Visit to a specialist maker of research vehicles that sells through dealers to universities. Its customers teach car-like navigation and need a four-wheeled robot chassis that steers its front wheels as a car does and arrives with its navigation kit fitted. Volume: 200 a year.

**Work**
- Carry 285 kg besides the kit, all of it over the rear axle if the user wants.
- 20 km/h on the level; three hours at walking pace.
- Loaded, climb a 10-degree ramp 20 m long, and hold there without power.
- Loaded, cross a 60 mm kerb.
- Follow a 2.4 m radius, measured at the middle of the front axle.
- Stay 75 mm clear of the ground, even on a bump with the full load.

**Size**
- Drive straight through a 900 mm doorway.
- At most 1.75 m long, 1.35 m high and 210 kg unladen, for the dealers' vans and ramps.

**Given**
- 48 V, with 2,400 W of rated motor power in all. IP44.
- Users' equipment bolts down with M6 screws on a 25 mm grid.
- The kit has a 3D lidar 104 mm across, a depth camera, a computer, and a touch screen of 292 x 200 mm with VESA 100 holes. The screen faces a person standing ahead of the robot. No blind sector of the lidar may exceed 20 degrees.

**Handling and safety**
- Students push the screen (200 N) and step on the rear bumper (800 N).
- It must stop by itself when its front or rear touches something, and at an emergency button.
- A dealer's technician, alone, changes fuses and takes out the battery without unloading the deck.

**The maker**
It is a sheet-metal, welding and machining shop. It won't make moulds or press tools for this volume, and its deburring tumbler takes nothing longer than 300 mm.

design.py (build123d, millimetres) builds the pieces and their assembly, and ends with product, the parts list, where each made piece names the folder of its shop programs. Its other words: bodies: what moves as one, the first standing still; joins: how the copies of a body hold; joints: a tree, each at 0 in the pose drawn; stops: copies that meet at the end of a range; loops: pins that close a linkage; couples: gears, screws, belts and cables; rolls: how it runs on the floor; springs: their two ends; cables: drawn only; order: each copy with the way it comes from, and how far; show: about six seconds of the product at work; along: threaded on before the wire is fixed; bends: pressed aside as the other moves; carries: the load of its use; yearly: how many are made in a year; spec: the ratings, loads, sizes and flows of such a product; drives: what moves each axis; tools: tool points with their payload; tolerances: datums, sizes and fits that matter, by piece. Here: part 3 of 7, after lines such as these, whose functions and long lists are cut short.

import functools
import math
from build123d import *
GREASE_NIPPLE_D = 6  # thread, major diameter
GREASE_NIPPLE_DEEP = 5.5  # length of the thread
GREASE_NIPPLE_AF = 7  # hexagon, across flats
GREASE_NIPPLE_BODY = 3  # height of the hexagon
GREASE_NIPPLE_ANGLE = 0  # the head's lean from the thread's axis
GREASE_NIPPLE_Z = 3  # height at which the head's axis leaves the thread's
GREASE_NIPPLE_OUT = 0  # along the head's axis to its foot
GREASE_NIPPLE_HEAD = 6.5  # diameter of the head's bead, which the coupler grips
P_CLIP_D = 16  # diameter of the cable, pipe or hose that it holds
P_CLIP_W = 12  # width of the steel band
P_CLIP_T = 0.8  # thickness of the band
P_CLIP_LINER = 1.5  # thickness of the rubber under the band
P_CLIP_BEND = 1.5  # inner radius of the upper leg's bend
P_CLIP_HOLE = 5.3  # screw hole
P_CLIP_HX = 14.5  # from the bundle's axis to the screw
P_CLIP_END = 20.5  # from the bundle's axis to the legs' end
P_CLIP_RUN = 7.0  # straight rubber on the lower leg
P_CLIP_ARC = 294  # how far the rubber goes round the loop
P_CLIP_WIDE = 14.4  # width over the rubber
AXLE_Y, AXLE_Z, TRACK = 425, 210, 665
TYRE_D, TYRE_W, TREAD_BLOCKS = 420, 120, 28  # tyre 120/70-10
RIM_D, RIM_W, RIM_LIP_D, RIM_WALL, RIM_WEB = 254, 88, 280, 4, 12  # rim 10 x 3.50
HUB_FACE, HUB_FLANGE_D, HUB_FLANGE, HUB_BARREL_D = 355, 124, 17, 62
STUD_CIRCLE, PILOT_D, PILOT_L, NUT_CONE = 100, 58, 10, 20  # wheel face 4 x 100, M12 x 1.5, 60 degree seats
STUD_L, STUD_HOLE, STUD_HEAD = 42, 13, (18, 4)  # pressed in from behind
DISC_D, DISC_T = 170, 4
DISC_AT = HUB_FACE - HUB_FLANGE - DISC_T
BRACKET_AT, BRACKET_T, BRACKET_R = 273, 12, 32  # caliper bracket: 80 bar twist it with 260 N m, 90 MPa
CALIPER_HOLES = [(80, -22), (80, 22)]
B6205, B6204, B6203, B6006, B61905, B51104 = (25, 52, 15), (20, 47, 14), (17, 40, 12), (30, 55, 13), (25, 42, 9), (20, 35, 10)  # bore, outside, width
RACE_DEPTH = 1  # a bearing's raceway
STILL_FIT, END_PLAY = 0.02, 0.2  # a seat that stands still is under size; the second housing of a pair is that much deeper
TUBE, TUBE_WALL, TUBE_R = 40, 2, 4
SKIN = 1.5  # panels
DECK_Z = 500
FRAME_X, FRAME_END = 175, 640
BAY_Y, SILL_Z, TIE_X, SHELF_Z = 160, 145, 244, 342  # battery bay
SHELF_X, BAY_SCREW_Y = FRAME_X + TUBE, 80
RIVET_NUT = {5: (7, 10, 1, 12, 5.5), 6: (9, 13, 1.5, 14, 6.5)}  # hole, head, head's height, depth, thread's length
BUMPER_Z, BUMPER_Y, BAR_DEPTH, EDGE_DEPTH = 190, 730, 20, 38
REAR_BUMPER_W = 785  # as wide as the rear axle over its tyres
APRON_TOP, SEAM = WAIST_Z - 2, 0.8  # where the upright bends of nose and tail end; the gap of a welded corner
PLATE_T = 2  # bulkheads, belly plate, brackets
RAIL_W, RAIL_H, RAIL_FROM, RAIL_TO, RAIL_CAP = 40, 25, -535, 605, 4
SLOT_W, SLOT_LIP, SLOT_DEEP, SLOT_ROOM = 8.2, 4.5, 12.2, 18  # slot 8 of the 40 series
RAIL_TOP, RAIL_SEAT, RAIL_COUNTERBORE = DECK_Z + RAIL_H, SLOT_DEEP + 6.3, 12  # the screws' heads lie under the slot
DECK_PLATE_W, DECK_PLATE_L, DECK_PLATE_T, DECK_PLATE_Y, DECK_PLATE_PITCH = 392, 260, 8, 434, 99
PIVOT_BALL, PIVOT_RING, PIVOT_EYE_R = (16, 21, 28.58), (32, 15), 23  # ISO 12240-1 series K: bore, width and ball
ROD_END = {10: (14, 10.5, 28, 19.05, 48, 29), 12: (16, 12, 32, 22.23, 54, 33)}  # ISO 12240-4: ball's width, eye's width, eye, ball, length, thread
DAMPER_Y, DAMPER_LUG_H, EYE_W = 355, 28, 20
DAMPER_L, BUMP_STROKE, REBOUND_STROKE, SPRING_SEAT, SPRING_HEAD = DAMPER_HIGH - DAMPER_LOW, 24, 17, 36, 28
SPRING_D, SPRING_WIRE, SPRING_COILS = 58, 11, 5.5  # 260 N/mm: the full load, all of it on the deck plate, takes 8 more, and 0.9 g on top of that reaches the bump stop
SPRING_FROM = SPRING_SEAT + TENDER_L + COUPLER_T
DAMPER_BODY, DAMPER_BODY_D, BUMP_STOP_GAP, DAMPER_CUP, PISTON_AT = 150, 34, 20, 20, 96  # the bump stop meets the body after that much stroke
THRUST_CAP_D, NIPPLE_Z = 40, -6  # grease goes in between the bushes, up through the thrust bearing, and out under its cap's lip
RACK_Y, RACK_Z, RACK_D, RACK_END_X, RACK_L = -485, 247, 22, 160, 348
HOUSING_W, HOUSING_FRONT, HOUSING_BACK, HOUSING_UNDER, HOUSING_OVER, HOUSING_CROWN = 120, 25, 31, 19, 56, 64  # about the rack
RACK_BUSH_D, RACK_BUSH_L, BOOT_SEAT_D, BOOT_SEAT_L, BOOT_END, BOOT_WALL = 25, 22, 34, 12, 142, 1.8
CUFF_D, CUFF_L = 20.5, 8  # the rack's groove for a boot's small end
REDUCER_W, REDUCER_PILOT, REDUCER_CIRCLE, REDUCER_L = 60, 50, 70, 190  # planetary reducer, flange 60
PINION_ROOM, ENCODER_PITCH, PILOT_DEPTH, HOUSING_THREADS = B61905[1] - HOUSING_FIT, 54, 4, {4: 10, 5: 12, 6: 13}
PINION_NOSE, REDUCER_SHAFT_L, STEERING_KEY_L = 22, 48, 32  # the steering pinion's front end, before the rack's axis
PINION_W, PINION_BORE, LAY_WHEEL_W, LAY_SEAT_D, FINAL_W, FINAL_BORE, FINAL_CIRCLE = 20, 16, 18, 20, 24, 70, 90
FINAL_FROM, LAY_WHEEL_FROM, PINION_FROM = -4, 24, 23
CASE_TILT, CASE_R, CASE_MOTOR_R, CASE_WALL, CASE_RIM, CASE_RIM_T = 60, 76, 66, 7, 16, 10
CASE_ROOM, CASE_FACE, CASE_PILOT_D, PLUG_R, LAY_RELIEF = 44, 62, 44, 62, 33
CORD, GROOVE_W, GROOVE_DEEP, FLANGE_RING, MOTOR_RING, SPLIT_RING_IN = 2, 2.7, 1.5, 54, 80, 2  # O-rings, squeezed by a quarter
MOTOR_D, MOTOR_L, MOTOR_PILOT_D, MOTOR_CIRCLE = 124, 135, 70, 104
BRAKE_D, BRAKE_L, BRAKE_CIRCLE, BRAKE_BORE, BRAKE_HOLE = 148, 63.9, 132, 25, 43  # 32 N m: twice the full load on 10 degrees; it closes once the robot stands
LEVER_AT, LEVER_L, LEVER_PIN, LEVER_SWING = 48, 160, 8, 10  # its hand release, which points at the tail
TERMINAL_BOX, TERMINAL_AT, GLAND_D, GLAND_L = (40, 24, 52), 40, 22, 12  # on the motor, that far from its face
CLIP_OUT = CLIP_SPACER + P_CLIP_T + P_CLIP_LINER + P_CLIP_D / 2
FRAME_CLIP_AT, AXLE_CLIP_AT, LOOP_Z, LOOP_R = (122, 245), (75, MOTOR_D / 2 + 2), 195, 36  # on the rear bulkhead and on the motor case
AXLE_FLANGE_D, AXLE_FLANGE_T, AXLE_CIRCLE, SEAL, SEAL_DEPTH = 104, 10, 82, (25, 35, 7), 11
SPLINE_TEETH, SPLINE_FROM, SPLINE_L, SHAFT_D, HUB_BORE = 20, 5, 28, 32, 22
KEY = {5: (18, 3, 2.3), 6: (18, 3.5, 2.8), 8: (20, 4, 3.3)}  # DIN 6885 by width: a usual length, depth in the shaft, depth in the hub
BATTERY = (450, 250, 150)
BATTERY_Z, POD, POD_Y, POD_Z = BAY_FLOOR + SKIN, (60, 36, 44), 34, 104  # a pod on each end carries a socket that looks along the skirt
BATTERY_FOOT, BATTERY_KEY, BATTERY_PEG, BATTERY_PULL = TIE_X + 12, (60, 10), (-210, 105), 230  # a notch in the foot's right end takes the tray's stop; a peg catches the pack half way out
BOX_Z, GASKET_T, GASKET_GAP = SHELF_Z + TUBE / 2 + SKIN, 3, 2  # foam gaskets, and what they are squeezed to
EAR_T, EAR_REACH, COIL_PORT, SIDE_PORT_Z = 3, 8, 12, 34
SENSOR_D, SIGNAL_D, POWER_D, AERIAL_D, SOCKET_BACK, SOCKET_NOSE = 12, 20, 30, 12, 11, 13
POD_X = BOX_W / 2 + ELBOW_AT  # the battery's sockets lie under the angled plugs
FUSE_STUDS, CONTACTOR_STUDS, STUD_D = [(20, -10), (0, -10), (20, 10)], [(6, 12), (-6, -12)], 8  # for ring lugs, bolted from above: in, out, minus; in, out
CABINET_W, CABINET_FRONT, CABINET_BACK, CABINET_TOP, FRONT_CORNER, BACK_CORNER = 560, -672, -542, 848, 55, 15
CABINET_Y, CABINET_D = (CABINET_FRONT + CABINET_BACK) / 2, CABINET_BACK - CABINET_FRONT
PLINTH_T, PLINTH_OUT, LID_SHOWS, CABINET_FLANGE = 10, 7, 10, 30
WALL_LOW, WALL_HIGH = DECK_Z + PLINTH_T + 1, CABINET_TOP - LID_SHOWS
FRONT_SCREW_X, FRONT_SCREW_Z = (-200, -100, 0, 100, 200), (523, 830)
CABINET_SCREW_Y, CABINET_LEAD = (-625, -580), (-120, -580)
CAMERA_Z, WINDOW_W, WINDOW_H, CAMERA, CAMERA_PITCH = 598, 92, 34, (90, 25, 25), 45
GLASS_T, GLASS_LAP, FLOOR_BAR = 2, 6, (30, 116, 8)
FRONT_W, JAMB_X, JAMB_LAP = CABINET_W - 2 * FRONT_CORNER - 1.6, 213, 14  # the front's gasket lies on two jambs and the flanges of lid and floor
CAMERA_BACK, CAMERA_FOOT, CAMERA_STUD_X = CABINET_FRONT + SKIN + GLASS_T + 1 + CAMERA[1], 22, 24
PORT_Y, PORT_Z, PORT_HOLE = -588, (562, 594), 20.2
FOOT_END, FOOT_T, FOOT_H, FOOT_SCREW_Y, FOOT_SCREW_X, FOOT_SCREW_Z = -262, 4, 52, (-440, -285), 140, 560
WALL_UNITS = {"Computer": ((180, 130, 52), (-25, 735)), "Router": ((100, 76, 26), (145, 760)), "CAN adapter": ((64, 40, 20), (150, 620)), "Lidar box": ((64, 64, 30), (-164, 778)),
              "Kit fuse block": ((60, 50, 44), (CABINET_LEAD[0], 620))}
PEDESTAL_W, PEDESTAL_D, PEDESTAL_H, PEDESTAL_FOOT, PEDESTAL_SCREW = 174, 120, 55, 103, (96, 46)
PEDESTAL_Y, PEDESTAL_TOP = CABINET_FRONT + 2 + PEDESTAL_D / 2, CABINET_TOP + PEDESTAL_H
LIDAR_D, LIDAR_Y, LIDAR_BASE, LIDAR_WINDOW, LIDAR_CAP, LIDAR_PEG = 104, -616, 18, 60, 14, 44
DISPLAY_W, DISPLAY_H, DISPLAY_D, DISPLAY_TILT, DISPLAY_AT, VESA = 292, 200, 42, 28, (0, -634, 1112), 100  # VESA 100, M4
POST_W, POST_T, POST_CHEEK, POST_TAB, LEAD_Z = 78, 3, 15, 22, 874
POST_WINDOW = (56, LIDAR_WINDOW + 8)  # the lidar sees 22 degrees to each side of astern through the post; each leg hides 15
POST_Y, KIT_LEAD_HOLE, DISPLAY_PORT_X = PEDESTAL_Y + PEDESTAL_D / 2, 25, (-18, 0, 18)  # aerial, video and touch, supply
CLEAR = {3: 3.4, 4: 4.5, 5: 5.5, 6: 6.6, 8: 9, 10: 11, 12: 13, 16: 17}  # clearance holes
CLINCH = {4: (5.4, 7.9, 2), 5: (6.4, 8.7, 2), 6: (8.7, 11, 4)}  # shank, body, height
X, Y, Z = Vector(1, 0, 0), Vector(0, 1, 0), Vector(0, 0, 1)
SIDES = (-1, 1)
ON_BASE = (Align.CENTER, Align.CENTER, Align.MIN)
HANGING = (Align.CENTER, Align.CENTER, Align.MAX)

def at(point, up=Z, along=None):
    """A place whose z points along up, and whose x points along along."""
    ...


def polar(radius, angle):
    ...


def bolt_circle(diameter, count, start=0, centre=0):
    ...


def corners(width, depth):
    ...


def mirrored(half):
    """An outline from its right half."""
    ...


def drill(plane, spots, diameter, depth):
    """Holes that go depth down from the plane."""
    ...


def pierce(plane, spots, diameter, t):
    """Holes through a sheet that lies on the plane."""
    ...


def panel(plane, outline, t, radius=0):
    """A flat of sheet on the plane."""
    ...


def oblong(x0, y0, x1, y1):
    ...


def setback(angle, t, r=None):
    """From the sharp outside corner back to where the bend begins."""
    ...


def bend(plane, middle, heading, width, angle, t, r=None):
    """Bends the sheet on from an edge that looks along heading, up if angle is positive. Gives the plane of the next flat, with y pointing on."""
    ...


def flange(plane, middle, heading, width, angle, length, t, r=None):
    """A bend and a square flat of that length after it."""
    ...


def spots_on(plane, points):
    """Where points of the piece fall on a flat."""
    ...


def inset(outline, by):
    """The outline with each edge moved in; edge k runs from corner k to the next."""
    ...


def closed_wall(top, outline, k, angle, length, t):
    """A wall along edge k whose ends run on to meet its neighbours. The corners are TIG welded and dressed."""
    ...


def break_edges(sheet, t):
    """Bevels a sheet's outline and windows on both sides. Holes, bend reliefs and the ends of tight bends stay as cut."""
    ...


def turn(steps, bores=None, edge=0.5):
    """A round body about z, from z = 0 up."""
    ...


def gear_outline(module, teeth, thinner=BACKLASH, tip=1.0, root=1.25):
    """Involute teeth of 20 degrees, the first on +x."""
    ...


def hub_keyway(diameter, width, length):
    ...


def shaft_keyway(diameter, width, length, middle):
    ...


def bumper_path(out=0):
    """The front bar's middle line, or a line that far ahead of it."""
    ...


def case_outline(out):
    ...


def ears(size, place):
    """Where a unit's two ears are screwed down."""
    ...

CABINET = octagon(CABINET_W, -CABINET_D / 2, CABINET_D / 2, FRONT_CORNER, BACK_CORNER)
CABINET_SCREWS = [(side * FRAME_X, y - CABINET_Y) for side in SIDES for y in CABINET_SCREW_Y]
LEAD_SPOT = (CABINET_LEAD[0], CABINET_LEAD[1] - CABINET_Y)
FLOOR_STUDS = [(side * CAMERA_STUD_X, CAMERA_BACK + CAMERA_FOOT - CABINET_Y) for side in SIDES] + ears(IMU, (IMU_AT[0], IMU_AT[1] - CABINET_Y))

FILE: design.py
WALL_STUDS = [spot for size, place in WALL_UNITS.values() for spot in ears(size, place)]
PEDESTAL_SCREWS = corners(2 * PEDESTAL_SCREW[0], 2 * PEDESTAL_SCREW[1])
WALL_H, WALL_Z = WALL_HIGH - WALL_LOW, (WALL_HIGH + WALL_LOW) / 2
SIDE_RETURN = 24


def make_plinth(brushed=True):
    with BuildPart() as part:
        panel(Plane.XY, inset(CABINET, [-PLINTH_OUT] * 2 + [0] * 3 + [-PLINTH_OUT] * 3), PLINTH_T, 4)
        with BuildSketch():
            RectangleRounded(2 * FRAME_X - 50, CABINET_D - 40, 10)
            with GridLocations(2 * FRAME_X + 110, 0, 2, 1):
                RectangleRounded(56, CABINET_D - 70, 10)
            with Locations(*CABINET_SCREWS):
                Circle(4)
        extrude(amount=PLINTH_T, mode=Mode.SUBTRACT)
        if brushed:
            break_edges(part.part, PLINTH_T)
    return part.part


def cabinet_tray(screw_drop):
    """Lid or floor, outside on z = 0, with its flanges inside the walls; the front one leaves room for the gasket."""
    top, back = Plane.XY.offset(-SKIN), setback(90, SKIN)
    flat = inset(CABINET, [SKIN + back] * 7 + [SKIN + GASKET_GAP + back])
    panel(top, flat, SKIN)
    for k in range(len(flat)):
        wall = closed_wall(top, flat, k, 90, CABINET_FLANGE - back, SKIN)
    pierce(wall, spots_on(wall, [(x, 0, -screw_drop) for x in FRONT_SCREW_X]), CLINCH[4][0], SKIN)


def make_cabinet_lid(brushed=True):
    with BuildPart() as part:
        cabinet_tray(CABINET_TOP - FRONT_SCREW_Z[1])
        drill(Plane.XY, [(x, y + PEDESTAL_Y - CABINET_Y) for x, y in PEDESTAL_SCREWS], CLINCH[4][0], SKIN)
        drill(Plane.XY, [(0, 0)], KIT_LEAD_HOLE, SKIN)
        if brushed:
            break_edges(part.part, SKIN)
    return part.part


def make_cabinet_floor():
    """Drawn upside down, so its x is the robot's -x."""
    with BuildPart() as part:
        cabinet_tray(FRONT_SCREW_Z[0] - DECK_Z - PLINTH_T)
        drill(Plane.XY, CABINET_SCREWS, CLEAR[6] + 0.4, SKIN)
        drill(Plane.XY, [(-x, y) for x, y in FLOOR_STUDS], 4, SKIN)
        drill(Plane.XY, [(-LEAD_SPOT[0], LEAD_SPOT[1])], KIT_LEAD_HOLE, SKIN)
    return part.part


FLOOR_BAR_HOLES = [(0, y - CABINET_Y) for y in CABINET_SCREW_Y]


def make_floor_bar():
    """Takes the cabinet's bolts, and leads their pull into both flanges of the floor."""
    with BuildPart() as part:
        with BuildSketch():
            RectangleRounded(*FLOOR_BAR[:2], 3)
            with Locations(*FLOOR_BAR_HOLES):
                Circle(6 / 2, mode=Mode.SUBTRACT)  # M6
        extrude(amount=FLOOR_BAR[2])
    return part.part


def cabinet_side():
    """Outside on z = 0, y to the rear."""
    flank, back = Plane.XY.offset(-SKIN), setback(45, SKIN)
    front, rear = FRONT_CORNER - CABINET_D / 2 + back, CABINET_D / 2 - BACK_CORNER - back
    panel(flank, oblong(-WALL_H / 2, front, WALL_H / 2, rear), SKIN)
    flange(flank, (0, front), -90, WALL_H, -45, FRONT_CORNER * math.sqrt(2) - back - 0.7, SKIN)
    across = BACK_CORNER * math.sqrt(2) - 2 * back
    facet = flange(flank, (0, rear), 90, WALL_H, -45, across, SKIN)
    flange(facet, (0, across), 90, WALL_H, -45, SIDE_RETURN - back, SKIN)


def make_cabinet_left_side(brushed=True):
    with BuildPart() as part:
        cabinet_side()
        if brushed:
            break_edges(part.part, SKIN)
    return part.part


def make_cabinet_right_side(brushed=True):
    with BuildPart() as part:
        cabinet_side()
        drill(Plane.XY, [(z - WALL_Z, PORT_Y - CABINET_Y) for z in PORT_Z], PORT_HOLE, SKIN)
        if brushed:
            break_edges(part.part, SKIN)
    return part.part


def make_cabinet_front(brushed=True):
    with BuildPart() as part:
        with BuildSketch():
            Rectangle(FRONT_W, WALL_H)
            with Locations((0, CAMERA_Z - WALL_Z)):
                RectangleRounded(WINDOW_W, WINDOW_H, 2, mode=Mode.SUBTRACT)
            with Locations(*[(x, z - WALL_Z) for x in FRONT_SCREW_X for z in FRONT_SCREW_Z]):
                Circle(CLEAR[4] / 2, mode=Mode.SUBTRACT)
        extrude(amount=SKIN)
        if brushed:
            break_edges(part.part, SKIN)
    return part.part


JAMB_LOW, JAMB_HIGH = DECK_Z + PLINTH_T + CABINET_FLANGE, CABINET_TOP - CABINET_FLANGE


def make_cabinet_jamb():
    """The gasket's seat on z = 0, its free edge on x = 0. The other leg lies inside a side's corner."""
    high, corner = JAMB_HIGH - JAMB_LOW - SEAM / 2, CABINET_W / 2 - FRONT_CORNER + GASKET_GAP + SKIN * (1 - math.sqrt(2))
    seat = corner - JAMB_X - setback(45, SKIN)
    with BuildPart() as part:
        panel(Plane.XY, oblong(0, -high / 2, seat, high / 2), SKIN)
        flange(Plane.XY, (seat, 0), 0, high, 45, JAMB_LAP, SKIN)
    return part.part


def make_front_gasket():
    """As it lies squeezed, 0.3 into its seat."""
    with BuildPart() as part:
        with BuildSketch():
            Rectangle(FRONT_W, WALL_H - 4)
            with Locations((0, (JAMB_LOW + JAMB_HIGH) / 2 - WALL_Z)):
                Rectangle(2 * JAMB_X + 2, JAMB_HIGH - JAMB_LOW + 4, mode=Mode.SUBTRACT)
            with Locations(*[(x, z - WALL_Z) for x in FRONT_SCREW_X for z in FRONT_SCREW_Z]):
                Circle(3, mode=Mode.SUBTRACT)
        extrude(amount=-GASKET_GAP - 0.3)
    return part.part


def make_cabinet_back(brushed=True):
    with BuildPart() as part:
        with BuildSketch():
            Rectangle(CABINET_W - 2 * (BACK_CORNER + SIDE_RETURN) - 0.6, WALL_H)
            with Locations(*[(x, z - WALL_Z) for x, z in WALL_STUDS]):
                Circle(4 / 2, mode=Mode.SUBTRACT)
            with Locations(*[(side * FOOT_SCREW_X, FOOT_SCREW_Z - WALL_Z) for side in SIDES]):
                Circle(CLINCH[6][0] / 2, mode=Mode.SUBTRACT)
        extrude(amount=SKIN)
        if brushed:
            break_edges(part.part, SKIN)
    return part.part


def make_cabinet_foot(brushed=True):
    """Lies on the rails, its upright against y = 0."""
    back, length = setback(90, FOOT_T, 5), FOOT_END - CABINET_BACK
    with BuildPart() as part:
        with BuildSketch() as outline:
            Polygon(*mirrored([(DECK_PLATE_W / 2, back), (DECK_PLATE_W / 2, length), (FRAME_X - 22, length), (FRAME_X - 45, 60)]), align=None)
            fillet(outline.vertices().filter_by_position(Axis.Y, 50, length + 1), 8)
        extrude(amount=FOOT_T)
        upright = flange(Plane.XY, (0, back), -90, DECK_PLATE_W, 90, FOOT_H - back, FOOT_T, 5)
        pierce(upright, spots_on(upright, [(side * FOOT_SCREW_X, 0, FOOT_SCREW_Z - RAIL_TOP) for side in SIDES]), CLEAR[6] + 0.4, FOOT_T)
        pierce(Plane.XY, [(side * FRAME_X, y - CABINET_BACK) for side in SIDES for y in FOOT_SCREW_Y], CLEAR[6], FOOT_T)
        if brushed:
            break_edges(part.part, FOOT_T)
    return part.part


FLOOR_Z = DECK_Z + PLINTH_T + SKIN


def make_camera_bracket():
    """Its upright against y = 0."""
    back, half = setback(90, PLATE_T), CAMERA_STUD_X + 10
    with BuildPart() as part:
        panel(Plane.XY, oblong(-half, back, half, CAMERA_FOOT + 10), PLATE_T)
        upright = flange(Plane.XY, (0, back), -90, 2 * half, 90, CAMERA_Z + 12 - FLOOR_Z - back, PLATE_T)
        pierce(upright, spots_on(upright, [(side * CAMERA_PITCH / 2, 0, CAMERA_Z - FLOOR_Z) for side in SIDES]), CLEAR[3], PLATE_T)
        pierce(Plane.XY, [(side * CAMERA_STUD_X, CAMERA_FOOT) for side in SIDES], CLEAR[4], PLATE_T)
    return part.part


DISPLAY_LEAD_Z = PEDESTAL_TOP + 140


def make_pedestal():
    """Its feet on z = 0."""
    top, back = Plane.XY.offset(PEDESTAL_H - POST_T), setback(90, POST_T)
    half_w, half_d = PEDESTAL_W / 2 - back, PEDESTAL_D / 2 - back
    with BuildPart() as part:
        panel(top, oblong(-half_w, -half_d, half_w, half_d), POST_T)
        for side in SIDES:
            wall = flange(top, (side * half_w, 0), 90 - 90 * side, 2 * half_d - 1, -90, PEDESTAL_H - 2 * back, POST_T)
            flange(wall, (0, PEDESTAL_H - 2 * back), 90, 2 * half_d - 1, 90, PEDESTAL_FOOT - PEDESTAL_W / 2 - POST_T, POST_T)
            end = bend(top, (0, side * half_d), 90 * side, 2 * half_w - 1, -90, POST_T)
            panel(end, mirrored([(half_w - 0.5, 0), (PEDESTAL_W / 2, 3), (PEDESTAL_W / 2, PEDESTAL_H - back - 0.5)]), POST_T)
        pierce(end, spots_on(end, [(0, 0, LEAD_Z - CABINET_TOP)]), KIT_LEAD_HOLE, POST_T)
        pierce(Plane.XY, PEDESTAL_SCREWS, CLEAR[4], POST_T)
        pierce(top, [(0, LIDAR_Y - PEDESTAL_Y)], CLEAR[6], POST_T)
        pierce(top, [(side * LIDAR_PEG, LIDAR_Y - PEDESTAL_Y) for side in SIDES], 4.2, POST_T)
    return part.part


DISPLAY = Plane(DISPLAY_AT, X, (-Y).rotate(Axis.X, -DISPLAY_TILT))  # the screen's face


def make_display_post():
    """The inside of its web on y = 0, with z as the height above the pedestal's top. Web and cheeks are welded to the pedestal."""
    web, back, home = Plane((0, POST_T, 0), X, -Y), setback(90, POST_T), Vector(0, POST_Y, PEDESTAL_TOP)
    half, seat = POST_W / 2 - back, DISPLAY.offset(-DISPLAY_D - back)
    low, high = (seat.from_local_coords((0, way * (VESA / 2 + 10))) - home for way in SIDES)
    with BuildPart() as part:
        panel(web, mirrored([(half - 3, -PEDESTAL_H + 4), (half - 3, 0), (half, 0), (half, high.Z)]), POST_T)
        for side in SIDES:
            cheek = bend(web, (side * half, high.Z / 2), 90 - 90 * side, high.Z, 90, POST_T)
            rim = [(0, POST_T - back, 0), (0, -POST_CHEEK, 0), (0, -POST_CHEEK, LIDAR_BASE + LIDAR_WINDOW + LIDAR_CAP + 6), low, high, (0, POST_T - back, high.Z)]
            panel(cheek, spots_on(cheek, rim), POST_T)
            middle, ahead = spots_on(cheek, [(low + high) / 2, (low + high) / 2 + DISPLAY.z_dir])
            tab = flange(cheek, middle, math.degrees(math.atan2(ahead[1] - middle[1], ahead[0] - middle[0])), VESA + 20, -90, POST_TAB - back, POST_T)
            pierce(tab, spots_on(tab, [seat.from_local_coords((side * VESA / 2, way * VESA / 2)) - home for way in SIDES]), CLEAR[4], POST_T)
        pierce(web, [(0, LEAD_Z - PEDESTAL_TOP)], KIT_LEAD_HOLE + 8, POST_T)  # room for the pedestal's grommet
        pierce(web, [(0, DISPLAY_LEAD_Z - PEDESTAL_TOP)], KIT_LEAD_HOLE, POST_T)
        with BuildSketch(web):
            with Locations((0, LIDAR_BASE + LIDAR_WINDOW / 2)):
                RectangleRounded(*POST_WINDOW, 8)
        extrude(amount=POST_T, mode=Mode.SUBTRACT)
    return part.part


# ---- Standard parts
def hexagon(across, start, height, mode=Mode.ADD):
    with BuildSketch(Plane.XY.offset(start)) as outline:
        RegularPolygon(across / 2, 6, major_radius=False)
    extrude(outline.sketch, amount=height, mode=mode)


def ring(bore, outside, start, height, mode=Mode.ADD):
    revolve(Face(Wire.make_polygon([(r, 0, z) for r, z in oblong(bore / 2, start, outside / 2, start + height)])), Axis.Z, mode=mode)


def lathed(points, mode=Mode.ADD):
    revolve(Face(Wire.make_polygon([(r, 0, z) for r, z in points])), Axis.Z, mode=mode)


def shank(d, length):
    return [(0, -length), (d / 2 - 0.5, -length), (d / 2, 0.5 - length)]


SOCKET = {3: 2.5, 4: 3, 5: 4, 6: 5, 8: 6, 10: 8, 12: 10, 16: 14}
ACROSS = {4: 7, 8: 13, 10: 16, 12: 18, 16: 24}

@functools.cache
def make_cap_screw(d, length):
    head = {3: 5.5, 4: 7, 5: 8.5, 6: 10, 8: 13, 10: 16, 12: 18, 16: 24}[d] / 2
    with BuildPart() as part:
        lathed([*shank(d, length), (d / 2, 0), (head, 0), (head, 0.9 * d), (0.9 * head, d), (0, d)])
        hexagon(SOCKET[d], 0.45 * d, d, Mode.SUBTRACT)
    return part.part


@functools.cache
def make_button_screw(d, length):
    head, high, socket = {4: (3.8, 2.2, 2.5), 5: (4.75, 2.75, 3), 6: (5.25, 3.3, 4)}[d]
    with BuildPart() as part:
        lathed([*shank(d, length), (d / 2, 0), (head, 0), (head, 0.15 * high), (0.8 * head, 0.65 * high), (0.45 * head, high), (0, high)])
        hexagon(socket, 0.4 * high, high, Mode.SUBTRACT)
    return part.part


def make_sunk_screw(d, length):
    with BuildPart() as part:
        lathed([*shank(d, length), (d / 2, -0.62 * d), (1.12 * d, 0), (0, 0)])
        hexagon(4, -2.5, 3, Mode.SUBTRACT)
    return part.part


@functools.cache
def make_hexagon_bolt(d, length):
    with BuildPart() as part:
        lathed([*shank(d, length), (d / 2, 0), (0, 0)])
        hexagon(ACROSS[d], 0, 5.3)
    return part.part


@functools.cache
def make_nut(d, height, collar=0):
    with BuildPart() as part:
        hexagon(ACROSS[d], 0, height)
        if collar:
            lathed([(0, height), (0.47 * ACROSS[d], height), (0.4 * ACROSS[d], height + collar), (0, height + collar)])
        Hole(d / 2)
    return part.part


def make_lock_nut(d):
    return make_nut(d, {10: 8.4, 12: 10.8, 16: 14.8}[d], 0.3 * d)


def make_jam_nut(d):
    return make_nut(d, d / 2)


def make_wheel_nut():
    """The mouth of its seat on z = 0."""
    cone = math.tan(math.radians(60))
    with BuildPart() as part:
        lathed([(0, (7 - NUT_CONE / 2) * cone), (7, (7 - NUT_CONE / 2) * cone), (NUT_CONE / 2 + 1, cone), (0, cone)])
        hexagon(19, cone, 11 - cone)
        Hole(12 / 2)
    return part.part


@functools.cache
def make_ring(bore, outside, height):
    """Washers, bushes and standoffs."""
    with BuildPart() as part:
        ring(bore, outside, 0, height)
    return part.part


@functools.cache
def make_pin(d, length):
    """Dowels, studs and the encoder's magnet."""
    with BuildPart() as part:
        turn([(d, length)], edge=0.4)
    return part.part


def make_wheel_stud():
    """The head's seat on z = 0."""
    knurl, (head, high) = STUD_HOLE / 2 + 0.03, STUD_HEAD
    with BuildPart() as part:
        lathed([*shank(12, STUD_L), (6, -11), (knurl, -9), (knurl, 0), (head / 2, 0), (head / 2, high - 1), (head / 2 - 1, high), (0, high)])
    return part.part


@functools.cache
def make_clinch_nut(d):
    neck, body, high = CLINCH[d]
    with BuildPart() as part:
        lathed([(d / 2, -0.9), (neck / 2, -0.9), (neck / 2, 0), (body / 2, 0), (body / 2, high), (d / 2, high)])
    return part.part


@functools.cache
def make_rivet_nut(d):
    hole, head, high, deep, thread = RIVET_NUT[d]
    with BuildPart() as part:
        lathed([(d / 2, -deep), (hole / 2 - 0.4, -deep), (hole / 2, 0.4 - deep), (hole / 2, 0), (head / 2, 0), (head / 2, high),
                (0.58 * d, high), (0.58 * d, thread - deep), (d / 2, thread - deep)])
    return part.part


def make_slot_nut():
    with BuildPart() as part:
        panel(Plane.YZ.offset(-8), mirrored([(4.35, -6.4), (6.75, -4), (6.75, 0), (3.9, 0), (3.9, 1.2)]), 22)
        Hole(6 / 2)
    return part.part


@functools.cache
def make_key(width, length):
    """Lies along z, its back on x = 0."""
    with BuildPart() as part:
        with BuildSketch(Plane((0, 0, 0), Z, X)):
            SlotOverall(length, width)
        extrude(amount=min(width, 7))
    return part.part


@functools.cache
def make_circlip(bore, outside, t):
    with BuildPart() as part:
        ring(bore, outside, 0, t)
        Box(outside, 0.15 * bore, t, align=(Align.MIN, Align.CENTER, Align.MIN), mode=Mode.SUBTRACT)
    return part.part


@functools.cache
def make_inner_ring(bore, outside, width):
    return make_ring(bore, bore + 0.32 * (outside - bore), width)


def make_carrier_inner_ring():
    """A deep-groove bearing's inner ring, with its raceway."""
    bore, outside, width = B6006
    shoulder = (bore + 0.32 * (outside - bore)) / 2
    with BuildPart() as part:
        ring(bore, 2 * shoulder, 0, width)
        ring(2 * (shoulder - RACE_DEPTH), 2 * shoulder, width / 4, width / 2, mode=Mode.SUBTRACT)
    return part.part


def make_carrier_outer_ring():
    """Its balls run in the inner ring's raceway, and keep the two together."""
    bore, outside, width = B6006
    lip = bore + 0.32 * (outside - bore) + 0.1
    with BuildPart() as part:
        add(make_outer_ring(*B6006))
        ring(lip - 2 * RACE_DEPTH, lip, width / 4 + 0.03, width / 2 - 0.06)
    return part.part


@functools.cache
def make_outer_ring(bore, outside, width):
    lip, rim = (bore + 0.32 * (outside - bore) + 0.1) / 2, (outside - 0.26 * (outside - bore)) / 2
    with BuildPart() as part:
        lathed([(lip, 0.5), (rim, 0.5), (rim, 0), (outside / 2 - 0.3, 0), (outside / 2, 0.3), (outside / 2, width - 0.3),
                (outside / 2 - 0.3, width), (rim, width), (rim, width - 0.5), (lip, width - 0.5)])
    return part.part


@functools.cache
def make_rod_end_body(d):
    """The bore along y, the stud toward -z."""
    _, width, eye, ball, length, thread = ROD_END[d]
    with BuildPart() as part:
        Cylinder(eye / 2, width, rotation=(90, 0, 0))
        lathed([*shank(d, length), (d / 2, thread - length), (0.45 * width, 2 - eye / 2), (0, 2 - eye / 2)])
        Sphere(ball / 2 + 0.03, rotation=(90, 0, 0), mode=Mode.SUBTRACT)
    return part.part


@functools.cache
def make_ball(d, width, ball):
    with BuildPart() as part:
        Sphere(ball / 2, rotation=(90, 0, 0))
        Box(ball + 2, width, ball + 2, mode=Mode.INTERSECT)
        Cylinder(d / 2, width, rotation=(90, 0, 0), mode=Mode.SUBTRACT)
    return part.part


def make_rod_end_ball(d):
    return make_ball(d, ROD_END[d][0], ROD_END[d][3])


def make_pivot_ring():
    """The bore along y."""
    with BuildPart() as part:
        Cylinder(PIVOT_RING[0] / 2, PIVOT_RING[1], rotation=(90, 0, 0))
        chamfer(part.edges().filter_by(GeomType.CIRCLE), 0.4)
        Sphere(PIVOT_BALL[2] / 2 + 0.03, rotation=(90, 0, 0), mode=Mode.SUBTRACT)
    return part.part


@functools.cache
def make_grommet(hole, bore, outside, t, lip=2):
    """The panel's outer face on z = 0."""
    with BuildPart() as part:
        lathed([(bore / 2, lip), (outside / 2 - 0.8, lip), (outside / 2, lip - 0.8), (outside / 2, 0), (hole / 2, 0),
                (hole / 2, -t), (hole / 2 + 1.5, -t), (hole / 2, -t - 2), (bore / 2, -t - 2)])
    return part.part


def make_lead_grommet(hole, t):
    """Slit, to be laid round the leads."""
    return make_grommet(hole, hole - 6, hole + 6, t)


@functools.cache
def make_o_ring(size):
    with BuildPart() as part:
        Torus((size + CORD) / 2, CORD / 2)
    return part.part


def make_split_ring():
    """An O-ring as it lies in the groove of the case's split."""
    path = case_outline(-SPLIT_RING_IN).outer_wire()
    with BuildPart() as part:
        with BuildSketch(Plane(path @ 0, z_dir=path % 0)):
            Circle(CORD / 2)
        sweep(path=path)
    return part.part


@functools.cache
def make_panel_nut(d):
    with BuildPart() as part:
        hexagon(d + 6, 0, 5)
        Hole(d / 2)
    return part.part


def make_shaft_seal():
    """Its air side on z = 0."""
    shaft, bore, width = SEAL[0] / 2, SEAL[1] / 2, SEAL[2]
    with BuildPart() as part:
        lathed([(shaft + 1.5, 0), (bore - 0.5, 0), (bore, 0.7), (bore, width - 0.7), (bore - 0.5, width), (bore - 1.8, width), (bore - 1.8, 2),
                (shaft + 2, 2), (shaft + 2.5, 6), (shaft + 1.6, 6.6), (shaft, 5), (shaft + 1.5, 2)])
    return part.part


def make_screw_plug():
    with BuildPart() as part:
        lathed([*shank(12, 12), (6, 0), (8.5, 0), (8.5, 3), (0, 3)])
        hexagon(6, -4, 7, Mode.SUBTRACT)
    return part.part


def make_breather():
    with BuildPart() as part:
        lathed([*shank(12, 12), (6, 0), (0, 0)])
        hexagon(17, 0, 6)
        lathed([(0, 6), (5, 6), (5, 9), (8, 9), (8, 15), (6, 17), (0, 17)])
        drill(Plane.XY.offset(8), [(0, 0)], 4, 20)
    return part.part


def make_thrust_washer():
    """The upper ring of a kingpin's bearing, with the cap that reaches down over balls and race. The knuckle's top on z = 0."""
    bore, high, cap = B51104[0] / 2, B51104[2], THRUST_CAP_D / 2
    with BuildPart() as part:
        lathed([(bore, high / 2), (cap - 0.8, high / 2), (cap - 0.8, 1), (cap, 1), (cap, high - 1), (cap - 1, high), (bore, high)])
    return part.part


def make_thrust_seal():
    """In the cap's rim. Its lip points down on the race: old grease gets out, water doesn't get in."""
    race, rim = B51104[1] / 2, THRUST_CAP_D / 2 - 0.8
    with BuildPart() as part:
        lathed([(race, 1), (race + 1, 2.5), (rim, 2.5), (rim, 4.5), (race + 0.8, 4.5), (race, 2)])
    return part.part


def make_grease_nipple_nipple():
    lean = math.radians(GREASE_NIPPLE_ANGLE)
    along = (math.sin(lean), 0, math.cos(lean))
    with BuildPart() as nipple:
        Cylinder(GREASE_NIPPLE_D / 2, GREASE_NIPPLE_DEEP, align=(Align.CENTER, Align.CENTER, Align.MAX))
        chamfer(nipple.edges().group_by(Axis.Z)[0], 0.6)
        with BuildSketch():
            RegularPolygon(GREASE_NIPPLE_AF / 2, 6, major_radius=False, rotation=30)  # a flat faces +x
        extrude(amount=GREASE_NIPPLE_BODY)
        with BuildSketch(Plane(origin=(0, 0, GREASE_NIPPLE_Z), x_dir=(along[2], 0, -along[0]), z_dir=(0, -1, 0))):  # half the head
            f = GREASE_NIPPLE_OUT
            Polygon((0, 0), (3, 0), (3, f), (2.45, f + 1.4), (2.45, f + 2.8), (GREASE_NIPPLE_HEAD / 2, f + 3.8), (GREASE_NIPPLE_HEAD / 2, f + 4.9), (1.6, f + 7.5), (0, f + 7.5), align=None)
        revolve(axis=Axis((0, 0, GREASE_NIPPLE_Z), along))
        with Locations(Plane(origin=(0, 0, GREASE_NIPPLE_Z), x_dir=(along[2], 0, -along[0]), z_dir=along).offset(GREASE_NIPPLE_OUT + 7.5)):
            Cylinder(1, 1, mode=Mode.SUBTRACT)
            with Locations((0, 0, -0.9)):
                Sphere(0.9)  # the ball that closes it
        with Locations((0, 0, -GREASE_NIPPLE_DEEP)):
            Cylinder(1.25, GREASE_NIPPLE_DEEP + GREASE_NIPPLE_Z, align=(Align.CENTER, Align.CENTER, Align.MIN), mode=Mode.SUBTRACT)
    return nipple.part


def make_p_clip_band():
    r, b = P_CLIP_D / 2 + P_CLIP_LINER + P_CLIP_T / 2, P_CLIP_BEND + P_CLIP_T / 2  # to the middle of the band: the loop, the upper leg's bend
    zl, zu = r + P_CLIP_T / 2, 1.5 * P_CLIP_T + 0.2
    fall = math.asin((zl - zu - b) / (r + b))
    xb = (r + b) * math.cos(fall)
    deg = math.degrees(fall)
    with BuildPart() as band:
        with BuildLine(Plane.XZ) as path:
            Line((P_CLIP_END, P_CLIP_T / 2), (0, P_CLIP_T / 2))
            CenterArc((0, zl), r, -90, -270 - deg)
            CenterArc((xb, zu + b), b, 180 - deg, 90 + deg)
            Line((xb, zu), (P_CLIP_END, zu))
        with BuildSketch(Plane(origin=(P_CLIP_END, 0, P_CLIP_T / 2), x_dir=(0, 1, 0), z_dir=(-1, 0, 0))):
            Rectangle(P_CLIP_W, P_CLIP_T)
        sweep(path=path.line)
        with Locations((P_CLIP_HX, 0)):
            Cylinder(P_CLIP_HOLE / 2, 10, mode=Mode.SUBTRACT)
        fillet(band.edges().filter_by(Axis.Z).group_by(Axis.X)[-1], 0.4 * P_CLIP_W)  # the legs' rounded ends
    return band.part


def make_p_clip_liner():
    r = P_CLIP_D / 2 + P_CLIP_LINER  # the band's inside
    zl = r + P_CLIP_T
    with BuildPart() as liner:
        with BuildSketch(Plane.YZ) as channel:  # a channel that grips the band's edges
            with Locations((0, (P_CLIP_T + P_CLIP_LINER - 0.8) / 2)):
                Rectangle(P_CLIP_WIDE, P_CLIP_T + P_CLIP_LINER + 0.8)
            with Locations((0, P_CLIP_T / 2)):
                Rectangle(P_CLIP_W + 0.1, P_CLIP_T + 0.1, mode=Mode.SUBTRACT)
            with Locations((0, -0.5)):
                Rectangle(P_CLIP_W - 4, 1.2, mode=Mode.SUBTRACT)
        extrude(amount=P_CLIP_RUN)
        revolve(channel.sketch, axis=Axis((0, 0, zl), (0, 1, 0)), revolution_arc=P_CLIP_ARC)
        split(bisect_by=Plane.XY)  # the screw presses the lips flat on the face below
    return liner.part


def make_tube_plug():
    with BuildPart() as part:
        with BuildSketch():
            RectangleRounded(BAR_DEPTH, TUBE, TUBE_R)
        extrude(amount=3)
        with BuildSketch():
            RectangleRounded(BAR_DEPTH - 2 * TUBE_WALL, TUBE - 2 * TUBE_WALL, TUBE_R - TUBE_WALL)
        extrude(amount=-12)
    return part.part


def make_rail_cap():
    """The rail's end on z = 0; its peg grips in the slot."""
    with BuildPart() as part:
        panel(Plane.XY.offset(-RAIL_CAP), oblong(-RAIL_W / 2, 0.2, RAIL_W / 2, RAIL_H), RAIL_CAP, 2)
        panel(Plane.XY, oblong(-SLOT_ROOM / 2 - 0.04, RAIL_H - SLOT_DEEP + 3, SLOT_ROOM / 2 + 0.04, RAIL_H - SLOT_LIP), 8)
    return part.part


# ---- Bought units: running gear
def tyre_body(under):
    bead, lip, shoulder = (RIM_D / 2, RIM_W / 2), (RIM_LIP_D / 2 + 0.2, RIM_W / 2), (TYRE_D / 2 - 22 - under / 2, TYRE_W / 2 - 5 - under)
    with BuildSketch(Plane.XZ) as section:
        with BuildLine():
            Polyline(lip, bead, (bead[0], -bead[1]), (lip[0], -lip[1]))
            ThreePointArc(shoulder, (TYRE_D / 2 - under, 0), (shoulder[0], -shoulder[1]))
            for side in SIDES:
                ThreePointArc((lip[0], side * lip[1]), (TYRE_D / 2 - 42, side * (TYRE_W / 2 - under / 2 - 0.5)), (shoulder[0], side * shoulder[1]))
        make_face()
    return Solid.revolve(section.sketch.face(), 360, Axis.Z)


def make_tyre():
    with BuildPart() as part:
        add(tyre_body(0))
        grooves = [Rot(0, 0, (k + (side + 1) / 4) * 360 / TREAD_BLOCKS) * Pos(TYRE_D / 2 - 12, 0, side * 29) * Rot(side * 38, 0, 0) * Solid.make_box(40, 4, 54, Plane((-20, -2, -27)))
                   for k in range(TREAD_BLOCKS) for side in SIDES]
        add(Compound(grooves) - tyre_body(4), mode=Mode.SUBTRACT)
    return part.part


def make_rim():
    seat, face, half = RIM_D / 2, HUB_FACE - TRACK / 2, RIM_W / 2
    with BuildPart() as part:
        lathed([(seat - RIM_WALL, -half - 2), (seat, -half - 5), (RIM_LIP_D / 2, -half - 5), (RIM_LIP_D / 2, -half),
                (seat, -half), (seat, half), (RIM_LIP_D / 2, half), (RIM_LIP_D / 2, half + 5),
                (seat, half + 5), (seat - RIM_WALL, half + 2), (seat - 10, half - 4), (100, half - 2), (66, face + RIM_WEB),
                (34, face + RIM_WEB), (31, half + 7), (0, half + 8), (0, half + 4),
                (PILOT_D / 2 - 4, half + 4), (PILOT_D / 2, face + RIM_WEB), (PILOT_D / 2, face), (66, face), (104, half - 14), (seat - RIM_WALL, half - 14)])
        with BuildSketch(Plane.XY.offset(face - 1)) as windows:
            with PolarLocations(0, 4):
                Polygon(polar(72, -17), polar(114, -26), polar(117, 0), polar(114, 26), polar(72, 17), align=None)
                Polygon(polar(58, 45), polar(115, 36), polar(115, 54), align=None)
            fillet(windows.vertices(), 3)
        extrude(amount=half, mode=Mode.SUBTRACT)
        with Locations(*[(x, y, face + RIM_WEB) for x, y in bolt_circle(STUD_CIRCLE, 4)]):
            CounterSinkHole(CLEAR[12] / 2, NUT_CONE / 2, RIM_WEB, counter_sink_angle=60)
    return part.part


CALIPER_FROM = BRACKET_AT + BRACKET_T
CALIPER_PORT = (99, 0, 12)


def make_caliper():
    disc = DISC_AT - CALIPER_FROM
    with BuildPart() as part:
        panel(Plane.XY.offset(disc - 22), [(66, -34), (92, -34), (103, -18), (103, 18), (92, 34), (66, 34)], 39, 5)
        drill(Plane.XY.offset(disc + DISC_T + 0.3), [(0, 0)], DISC_D + 4, DISC_T + 0.6)
        with Locations(*CALIPER_HOLES):
            Cylinder(9, disc - 22, align=ON_BASE)
        with Locations((82, 0, disc - 22)):
            Cylinder(17, 10, align=HANGING)  # the piston
        with Locations(CALIPER_PORT):
            Cylinder(4, disc - 22 - CALIPER_PORT[2], align=ON_BASE)  # hose fitting
        pierce(Plane.XY, CALIPER_HOLES, 8, 18)
    return part.part


def damper_eye(z):
    add(Solid.make_cylinder(16, 14, Plane((0, -7, z), X, Y)))


def make_damper_tube():
    """The piston's room ends the stroke both ways."""
    body, floor, roof = DAMPER_BODY_D / 2, PISTON_AT - BUMP_STROKE, PISTON_AT + 12 + REBOUND_STROKE
    with BuildPart() as part:
        damper_eye(0)
        lathed([(0, 13), (7, 13), (7, 20), (body, 24), (body, SPRING_SEAT - 6), (SPRING_D / 2 + 1, SPRING_SEAT - 6), (SPRING_D / 2 + 1, SPRING_SEAT),
                (body, SPRING_SEAT), (body, DAMPER_BODY), (5.03, DAMPER_BODY), (5.03, roof), (14, roof), (14, floor), (0, floor)])
        Sphere(11.53, rotation=(90, 0, 0), mode=Mode.SUBTRACT)
    return part.part


def make_damper_rod():
    piston, seat = PISTON_AT, DAMPER_L - SPRING_HEAD
    with BuildPart() as part:
        damper_eye(DAMPER_L)
        lathed([(0, piston), (13.97, piston), (13.97, piston + 12), (5, piston + 12), (5, seat - DAMPER_CUP), (12, seat - DAMPER_CUP), (16, seat), (SPRING_D / 2 + 1, seat),
                (SPRING_D / 2 + 1, seat + 5), (7, seat + 8), (7, DAMPER_L - 13), (0, DAMPER_L - 13)])
        with Locations((0, 0, DAMPER_L)):
            Sphere(11.53, rotation=(90, 0, 0), mode=Mode.SUBTRACT)
    return part.part


def make_bump_stop():
    """On the damper's rod, under its cup."""
    tip, root = DAMPER_BODY + BUMP_STOP_GAP, DAMPER_L - SPRING_HEAD - DAMPER_CUP
    with BuildPart() as part:
        lathed([(4.85, tip), (9, tip), (12, tip + 6), (10.5, tip + 9), (13, tip + 13), (13, root), (4.85, root)])
    return part.part


def make_damper_ball():
    with BuildPart() as part:
        Sphere(11.5, rotation=(90, 0, 0))
        Box(30, EYE_W - 2, 30, mode=Mode.INTERSECT)
        Cylinder(6.8, EYE_W, rotation=(90, 0, 0))
        Cylinder(5, EYE_W, rotation=(90, 0, 0), mode=Mode.SUBTRACT)
    return part.part


SPRING_L = DAMPER_L - SPRING_HEAD - SPRING_FROM


@functools.cache
def make_coil(wire, coils, length):
    """A damper's main or tender spring, as the empty robot loads it."""
    with BuildPart() as part:
        with BuildLine():
            coil = Helix((length - wire) / coils, length - wire, (SPRING_D - wire) / 2, center=(0, 0, wire / 2))
        with BuildSketch(Plane(coil @ 0, z_dir=coil % 0)):
            Circle(wire / 2)
        sweep(is_frenet=True)
    return part.part


def make_boot():
    """Its large cuff begins at z = 0."""
    length, seat = BOOT_END - CUFF_L - HOUSING_W / 2 - 2, BOOT_SEAT_D / 2
    folds = [(seat + (5.5 if k % 2 else 0.5), 11 + 3.5 * k) for k in range(17)]
    wall = [(seat, 0), (seat, 10), *folds, (RACK_D / 2, length)]
    with BuildPart() as part:
        lathed([(0.975 * seat, 0), (0.975 * seat, 10)] + wall[2:] + [(r + BOOT_WALL, z) for r, z in reversed(wall)])  # the cuff is under size
    return part.part


def make_boot_cuff():
    """The boot's small end, which travels with the rack. It is under size too."""
    return make_ring(CUFF_D - 0.5, CUFF_D + 2 * BOOT_WALL, CUFF_L)


def make_boot_clamp(seat):
    closed = seat + 2 * BOOT_WALL - 0.4
    with BuildPart() as part:
        ring(closed, closed + 1.2, 0, 7)
        with Locations((closed / 2 + 0.1, 0, 0)):
            Box(3.5, 6, 7, align=(Align.MIN, Align.CENTER, Align.MIN))  # the pinched ear
    return part.part


def output_shaft(shoulder):
    """A 20 shaft with a keyed 16 end, and a circlip's groove behind the pinion."""
    end = shoulder + PINION_W
    lathed([(0, 0), (10, 0), (10, shoulder), (PINION_BORE / 2, shoulder), (PINION_BORE / 2, end), (7.6, end), (7.6, end + 1.1),
            (PINION_BORE / 2, end + 1.1), (PINION_BORE / 2, end + 3.5), (7.5, end + 4), (0, end + 4)])
    shaft_keyway(PINION_BORE, 5, KEY[5][0], shoulder + PINION_W / 2)


MOTOR_SHOULDER, STEERING_KEY_AT, TAIL_KEY_AT = CASE_FACE - PINION_FROM - PINION_W, REDUCER_SHAFT_L - STEERING_KEY_L / 2 - 2, -MOTOR_L - 21.5


def make_motor_stator():
    """Its face on z = 0, the shaft toward +z."""
    shield = 16 - MOTOR_L
    with BuildPart() as part:
        lathed([(10.05, 4), (MOTOR_PILOT_D / 2 - 0.02, 4), (MOTOR_PILOT_D / 2 - 0.02, 0), (MOTOR_D / 2, 0), (MOTOR_D / 2, shield), (BRAKE_D / 2, shield), (BRAKE_D / 2, -MOTOR_L),
                (BRAKE_BORE / 2 + 0.05, -MOTOR_L), (BRAKE_BORE / 2 + 0.05, shield), (32, shield), (32, -16), (10.05, -16)])
        with BuildSketch(Plane.XY.offset(-16)):
            with PolarLocations(MOTOR_D / 2, 32, 180 / 32):
                Rectangle(14, 6)  # between the fins
        extrude(amount=36 - MOTOR_L, mode=Mode.SUBTRACT)
        with BuildSketch(Plane.XY.offset(-10)):
            with PolarLocations(MOTOR_CIRCLE / 2 + 13, 4, 45):
                SlotOverall(45, 19)  # room for the bolts
        extrude(amount=-MOTOR_L, mode=Mode.SUBTRACT)
        drill(Plane.XY, bolt_circle(MOTOR_CIRCLE, 4, 45), CLEAR[8], 10)
        pierce(Plane.XY.offset(-MOTOR_L), bolt_circle(BRAKE_CIRCLE, 3), 6, 16)
        with Locations((0, -AXLE_CLIP_AT[1], -TERMINAL_AT)):
            Box(*TERMINAL_BOX)
        add(Solid.make_cylinder(GLAND_D / 2, GLAND_L, Plane((-TERMINAL_BOX[0] / 2, -AXLE_CLIP_AT[1], -CLIP_OUT), Y, -X)))
    return part.part


def make_motor_rotor():
    tail = BRAKE_BORE / 2
    with BuildPart() as part:
        output_shaft(MOTOR_SHOULDER)
        lathed([(0, 0), (10, 0), (10, -16.1), (31, -16.1), (31, 16.1 - MOTOR_L), (tail, 16.1 - MOTOR_L),
                (tail, -MOTOR_L - 36), (tail - 0.5, -MOTOR_L - 36.5), (0, -MOTOR_L - 36.5)])
        shaft_keyway(BRAKE_BORE, 8, KEY[8][0], TAIL_KEY_AT)
    return part.part


LEVER = Pos(0, 0, LEVER_AT) * Rot(0, 0, -CASE_TILT)


def make_parking_brake():
    with BuildPart() as part:
        ring(BRAKE_HOLE, BRAKE_D, 0, 8.9)
        ring(BRAKE_HOLE, BRAKE_D - 1, 19.1, 8)
        lathed([(BRAKE_HOLE / 2, 27.1), (BRAKE_D / 2, 27.1), (BRAKE_D / 2, BRAKE_L - 1.5), (BRAKE_D / 2 - 1.5, BRAKE_L), (BRAKE_HOLE / 2, BRAKE_L)])
        with Locations(*bolt_circle(BRAKE_CIRCLE, 3)):
            Cylinder(5.5, 20, align=ON_BASE)
            Hole(6.4 / 2)
        for side in SIDES:
            drill(Plane(LEVER * at((0, side * BRAKE_D / 2, 0), Y * side)), [(0, 0)], LEVER_PIN + 0.1, 8.1)
    return part.part


def make_brake_lever():
    """The brake's own hand release: a yoke on two pins, the handle along x. Its cams and return spring are inside the brake."""
    inner = BRAKE_D / 2 + 5
    with BuildPart() as part:
        ring(2 * inner, 2 * inner + 6, -6, 12)
        split(bisect_by=Plane((-LEVER_PIN, 0, 0), Y, X))
        for side in SIDES:
            add(Solid.make_cylinder(LEVER_PIN / 2, 14, Plane((0, side * (inner + 1), 0), X, -Y * side)))
        add(Solid.make_cylinder(5, LEVER_L - inner - 20, Plane((inner + 1, 0, 0), Y, X)))
        with Locations((LEVER_L - 11, 0, 0)):
            Sphere(11)
    return part.part


def make_brake_cap():
    with BuildPart() as part:
        lathed([(0, 1.5), (BRAKE_HOLE / 2 + 3, 1.5), (BRAKE_HOLE / 2 + 3, 0), (BRAKE_HOLE / 2 + 0.5, 0), (BRAKE_HOLE / 2 + 0.5, -7),
                (BRAKE_HOLE / 2 - 0.5, -8), (BRAKE_HOLE / 2 - 2.5, -8), (BRAKE_HOLE / 2 - 2.5, 0), (0, 0)])
    return part.part


def make_brake_rotor():
    with BuildPart() as part:
        lathed([(BRAKE_BORE / 2, 9), (59.5, 9), (59.5, 19), (21, 19), (21, 34), (BRAKE_BORE / 2, 34)])
        hub_keyway(BRAKE_BORE, 8, 35)
    return part.part


def make_differential():
    hub = CASE_ROOM + B6006[2]
    half = [(FINAL_BORE / 2 - 0.02, 22), (18, 22), (18, CASE_ROOM), (B6006[0] / 2, CASE_ROOM), (B6006[0] / 2, hub),
            (11.4, hub), (11.4, 33.1), (13.05, 33.1), (13.05, 17.1), (26, 17.1)]
    with BuildPart() as part:
        lathed([*half, *[(r, -z) for r, z in reversed(half)]])
        ring(FINAL_BORE - 2, FINAL_CIRCLE + 14, FINAL_FROM - 8, 8)
        Cylinder(2.5, 56, rotation=(0, 90, 0))  # the planets' pin
        drill(Plane.XY.offset(FINAL_FROM), bolt_circle(FINAL_CIRCLE, 6), CLEAR[6], 8)
    return part.part


def make_side_gear():
    with BuildPart() as part:
        lathed([(0, 3), (16, 3), (25, 12), (25, 17), (13, 17), (13, 33), (0, 33)])
        extrude(gear_outline(1, SPLINE_TEETH, 0, 1.15, 1.1), amount=40, dir=Z, mode=Mode.SUBTRACT)
    return part.part


def make_steering_motor():
    """Its face on z = 0, the shaft toward +z."""
    with BuildPart() as part:
        panel(Plane.XY.offset(-8), oblong(-REDUCER_W / 2, -REDUCER_W / 2, REDUCER_W / 2, REDUCER_W / 2), 8, 4)
        lathed([(0, 3), (REDUCER_PILOT / 2 - 0.02, 3), (REDUCER_PILOT / 2 - 0.02, -8), (28, -8), (28, -72), (29.5, -72), (29.5, -84),
                (28.5, -84), (28.5, 24 - REDUCER_L), (26, 22 - REDUCER_L), (26, -REDUCER_L), (0, -REDUCER_L)])
        drill(Plane.XY.offset(3), [(0, 0)], 20.1, 33.1)
        drill(Plane.XY, bolt_circle(REDUCER_CIRCLE, 4, 45), CLEAR[5], 8)
        with Locations((-33, 0, -140)):
            Box(14, 22, 26)  # socket
    return part.part


def make_steering_shaft():
    with BuildPart() as part:
        lathed([(0, -30), (10, -30), (10, 3.5), (PINION_BORE / 2 - 0.01, 3.5), (PINION_BORE / 2 - 0.01, REDUCER_SHAFT_L - 0.5), (7.5, REDUCER_SHAFT_L), (0, REDUCER_SHAFT_L)])
        shaft_keyway(PINION_BORE, 5, STEERING_KEY_L, STEERING_KEY_AT)
    return part.part


def make_encoder():
    """Its spigot closes the bore over the front bearing; its sensor reaches into the pinion."""
    spigot, deep = PINION_ROOM / 2 - 0.05, PINION_NOSE + END_PLAY - HOUSING_FRONT
    with BuildPart() as part:
        with BuildSketch():
            SlotOverall(ENCODER_PITCH + 14, 48)
        extrude(amount=4)
        lathed([(0, -4.5), (6, -4.5), (6, -1), (spigot - 2.5, -1), (spigot - 2.5, deep), (spigot, deep), (spigot, 14), (spigot - 2, 16), (0, 16)])
        pierce(Plane.XY, [(side * ENCODER_PITCH / 2, 0) for side in SIDES], CLEAR[4], 4)
    return part.part


def edge_section(plane):
    """The rubber of a contact edge, its back on the bar's face, which is toward +x."""
    with BuildSketch(plane) as section:
        with Locations((-BAR_DEPTH / 2 - EDGE_DEPTH / 2, 0)):
            outside = Rectangle(EDGE_DEPTH, TUBE - 8)
            chamfer(outside.vertices().group_by(Axis.X)[0], 9)
            RectangleRounded(EDGE_DEPTH - 14, TUBE - 22, 6, mode=Mode.SUBTRACT)
    return section.sketch


def make_front_edge():
    with BuildPart() as part:
        sweep(edge_section(Plane.YZ), bumper_path())
    return part.part


def make_rear_edge():
    with BuildPart() as part:
        extrude(edge_section(Plane.XY), amount=REAR_BUMPER_W / 2, both=True)
    return part.part


SOCKET_IN, SOCKET_OUT = 9, 6  # from a unit's edge to its socket's middle, and from its face to the contacts


def socket(x, y, z, way, width=18):
    """A keyed socket that stands 8 out from a unit's face."""
    mouth = Plane(at((x, y, z), way))
    panel(mouth, oblong(-width / 2, -7, width / 2, 7), SOCKET_OUT + 2, 1)
    extrude(mouth.offset(SOCKET_OUT) * Face(Wire.make_polygon([(1 - width / 2, -6), (width / 2 - 1, -6), (width / 2 - 1, 6), (3 - width / 2, 6), (1 - width / 2, 4)])),
            amount=2, dir=mouth.z_dir, mode=Mode.SUBTRACT)


def make_unit(size, fins=0, ports=None, studs=()):
    """A cased module with two ears. Its socket is on top, near the +y edge, or it has sockets in its sides: (heading, offset, height, width). Heavy leads go on studs."""
    width, depth, height = size
    with BuildPart() as part:
        panel(Plane.XY, oblong(-width / 2, -depth / 2, width / 2, depth / 2), height, 3)
        panel(Plane.XY, oblong(-width / 2 - 2 * EAR_REACH, -8, width / 2 + 2 * EAR_REACH, 8), EAR_T, 4)
        pierce(Plane.XY, ears(size, (0, 0)), CLEAR[4], EAR_T)
        if fins:
            with Locations((0, -9, height)):
                with GridLocations((width - 10) / fins, 0, fins, 1):
                    Box((width - 10) / fins / 2, depth - 18, 16, mode=Mode.SUBTRACT)
        for heading, along, z, across in ports or ():
            u, v = polar(1, heading)
            socket(u * width / 2 - v * along, v * depth / 2 + u * along, z, Vector(u, v), across)
        for x, y in studs:
            with Locations((x, y, height)):
                Cylinder(STUD_D / 2, 14, align=ON_BASE)
        if not studs:
            socket(0, depth / 2 - SOCKET_IN, height, Z, width - 12)
    return part.part


BATTERY_SOCKETS = {d: at((side * POD_X, side * POD_Y, POD_Z), -Y * side) for side, d in zip(SIDES, (SIGNAL_D, POWER_D))}  # charge, supply


def make_battery():
    """Its sockets and handles sit on the two ends, behind the skirts: the supply on the left, the charging lead on the right."""
    with BuildPart() as part:
        panel(Plane.XY, oblong(-BATTERY[0] / 2, -BATTERY[1] / 2, BATTERY[0] / 2, BATTERY[1] / 2), BATTERY[2], 8)
        panel(Plane.XY, oblong(-BATTERY_FOOT, -BAY_SCREW_Y - 20, BATTERY_FOOT, BAY_SCREW_Y + 20), EAR_T, 6)
        pierce(Plane.XY, corners(2 * TIE_X, 2 * BAY_SCREW_Y), CLEAR[6] + 0.4, EAR_T)
        with Locations((-BATTERY_FOOT, 0, 0)):
            Box(2 * BATTERY_KEY[1], BATTERY_KEY[0], EAR_T, align=ON_BASE, mode=Mode.SUBTRACT)
        with Locations(BATTERY_PEG):
            Cylinder(5, 3, align=HANGING)
        with BuildSketch(Plane.XY.offset(42)):
            RectangleRounded(BATTERY[0] + 92, 130, 16)
            RectangleRounded(BATTERY[0] + 72, 110, 6, mode=Mode.SUBTRACT)
        extrude(amount=12)  # the handles
        with Locations(*[(side * ((BATTERY[0] + POD[0]) / 2 - 3), side * (POD_Y + POD[1] / 2), POD_Z) for side in SIDES]):
            Box(*POD)
        for d, place in BATTERY_SOCKETS.items():
            add(place * make_panel_socket(d, SOCKET_BACK, SOCKET_NOSE))
    return part.part
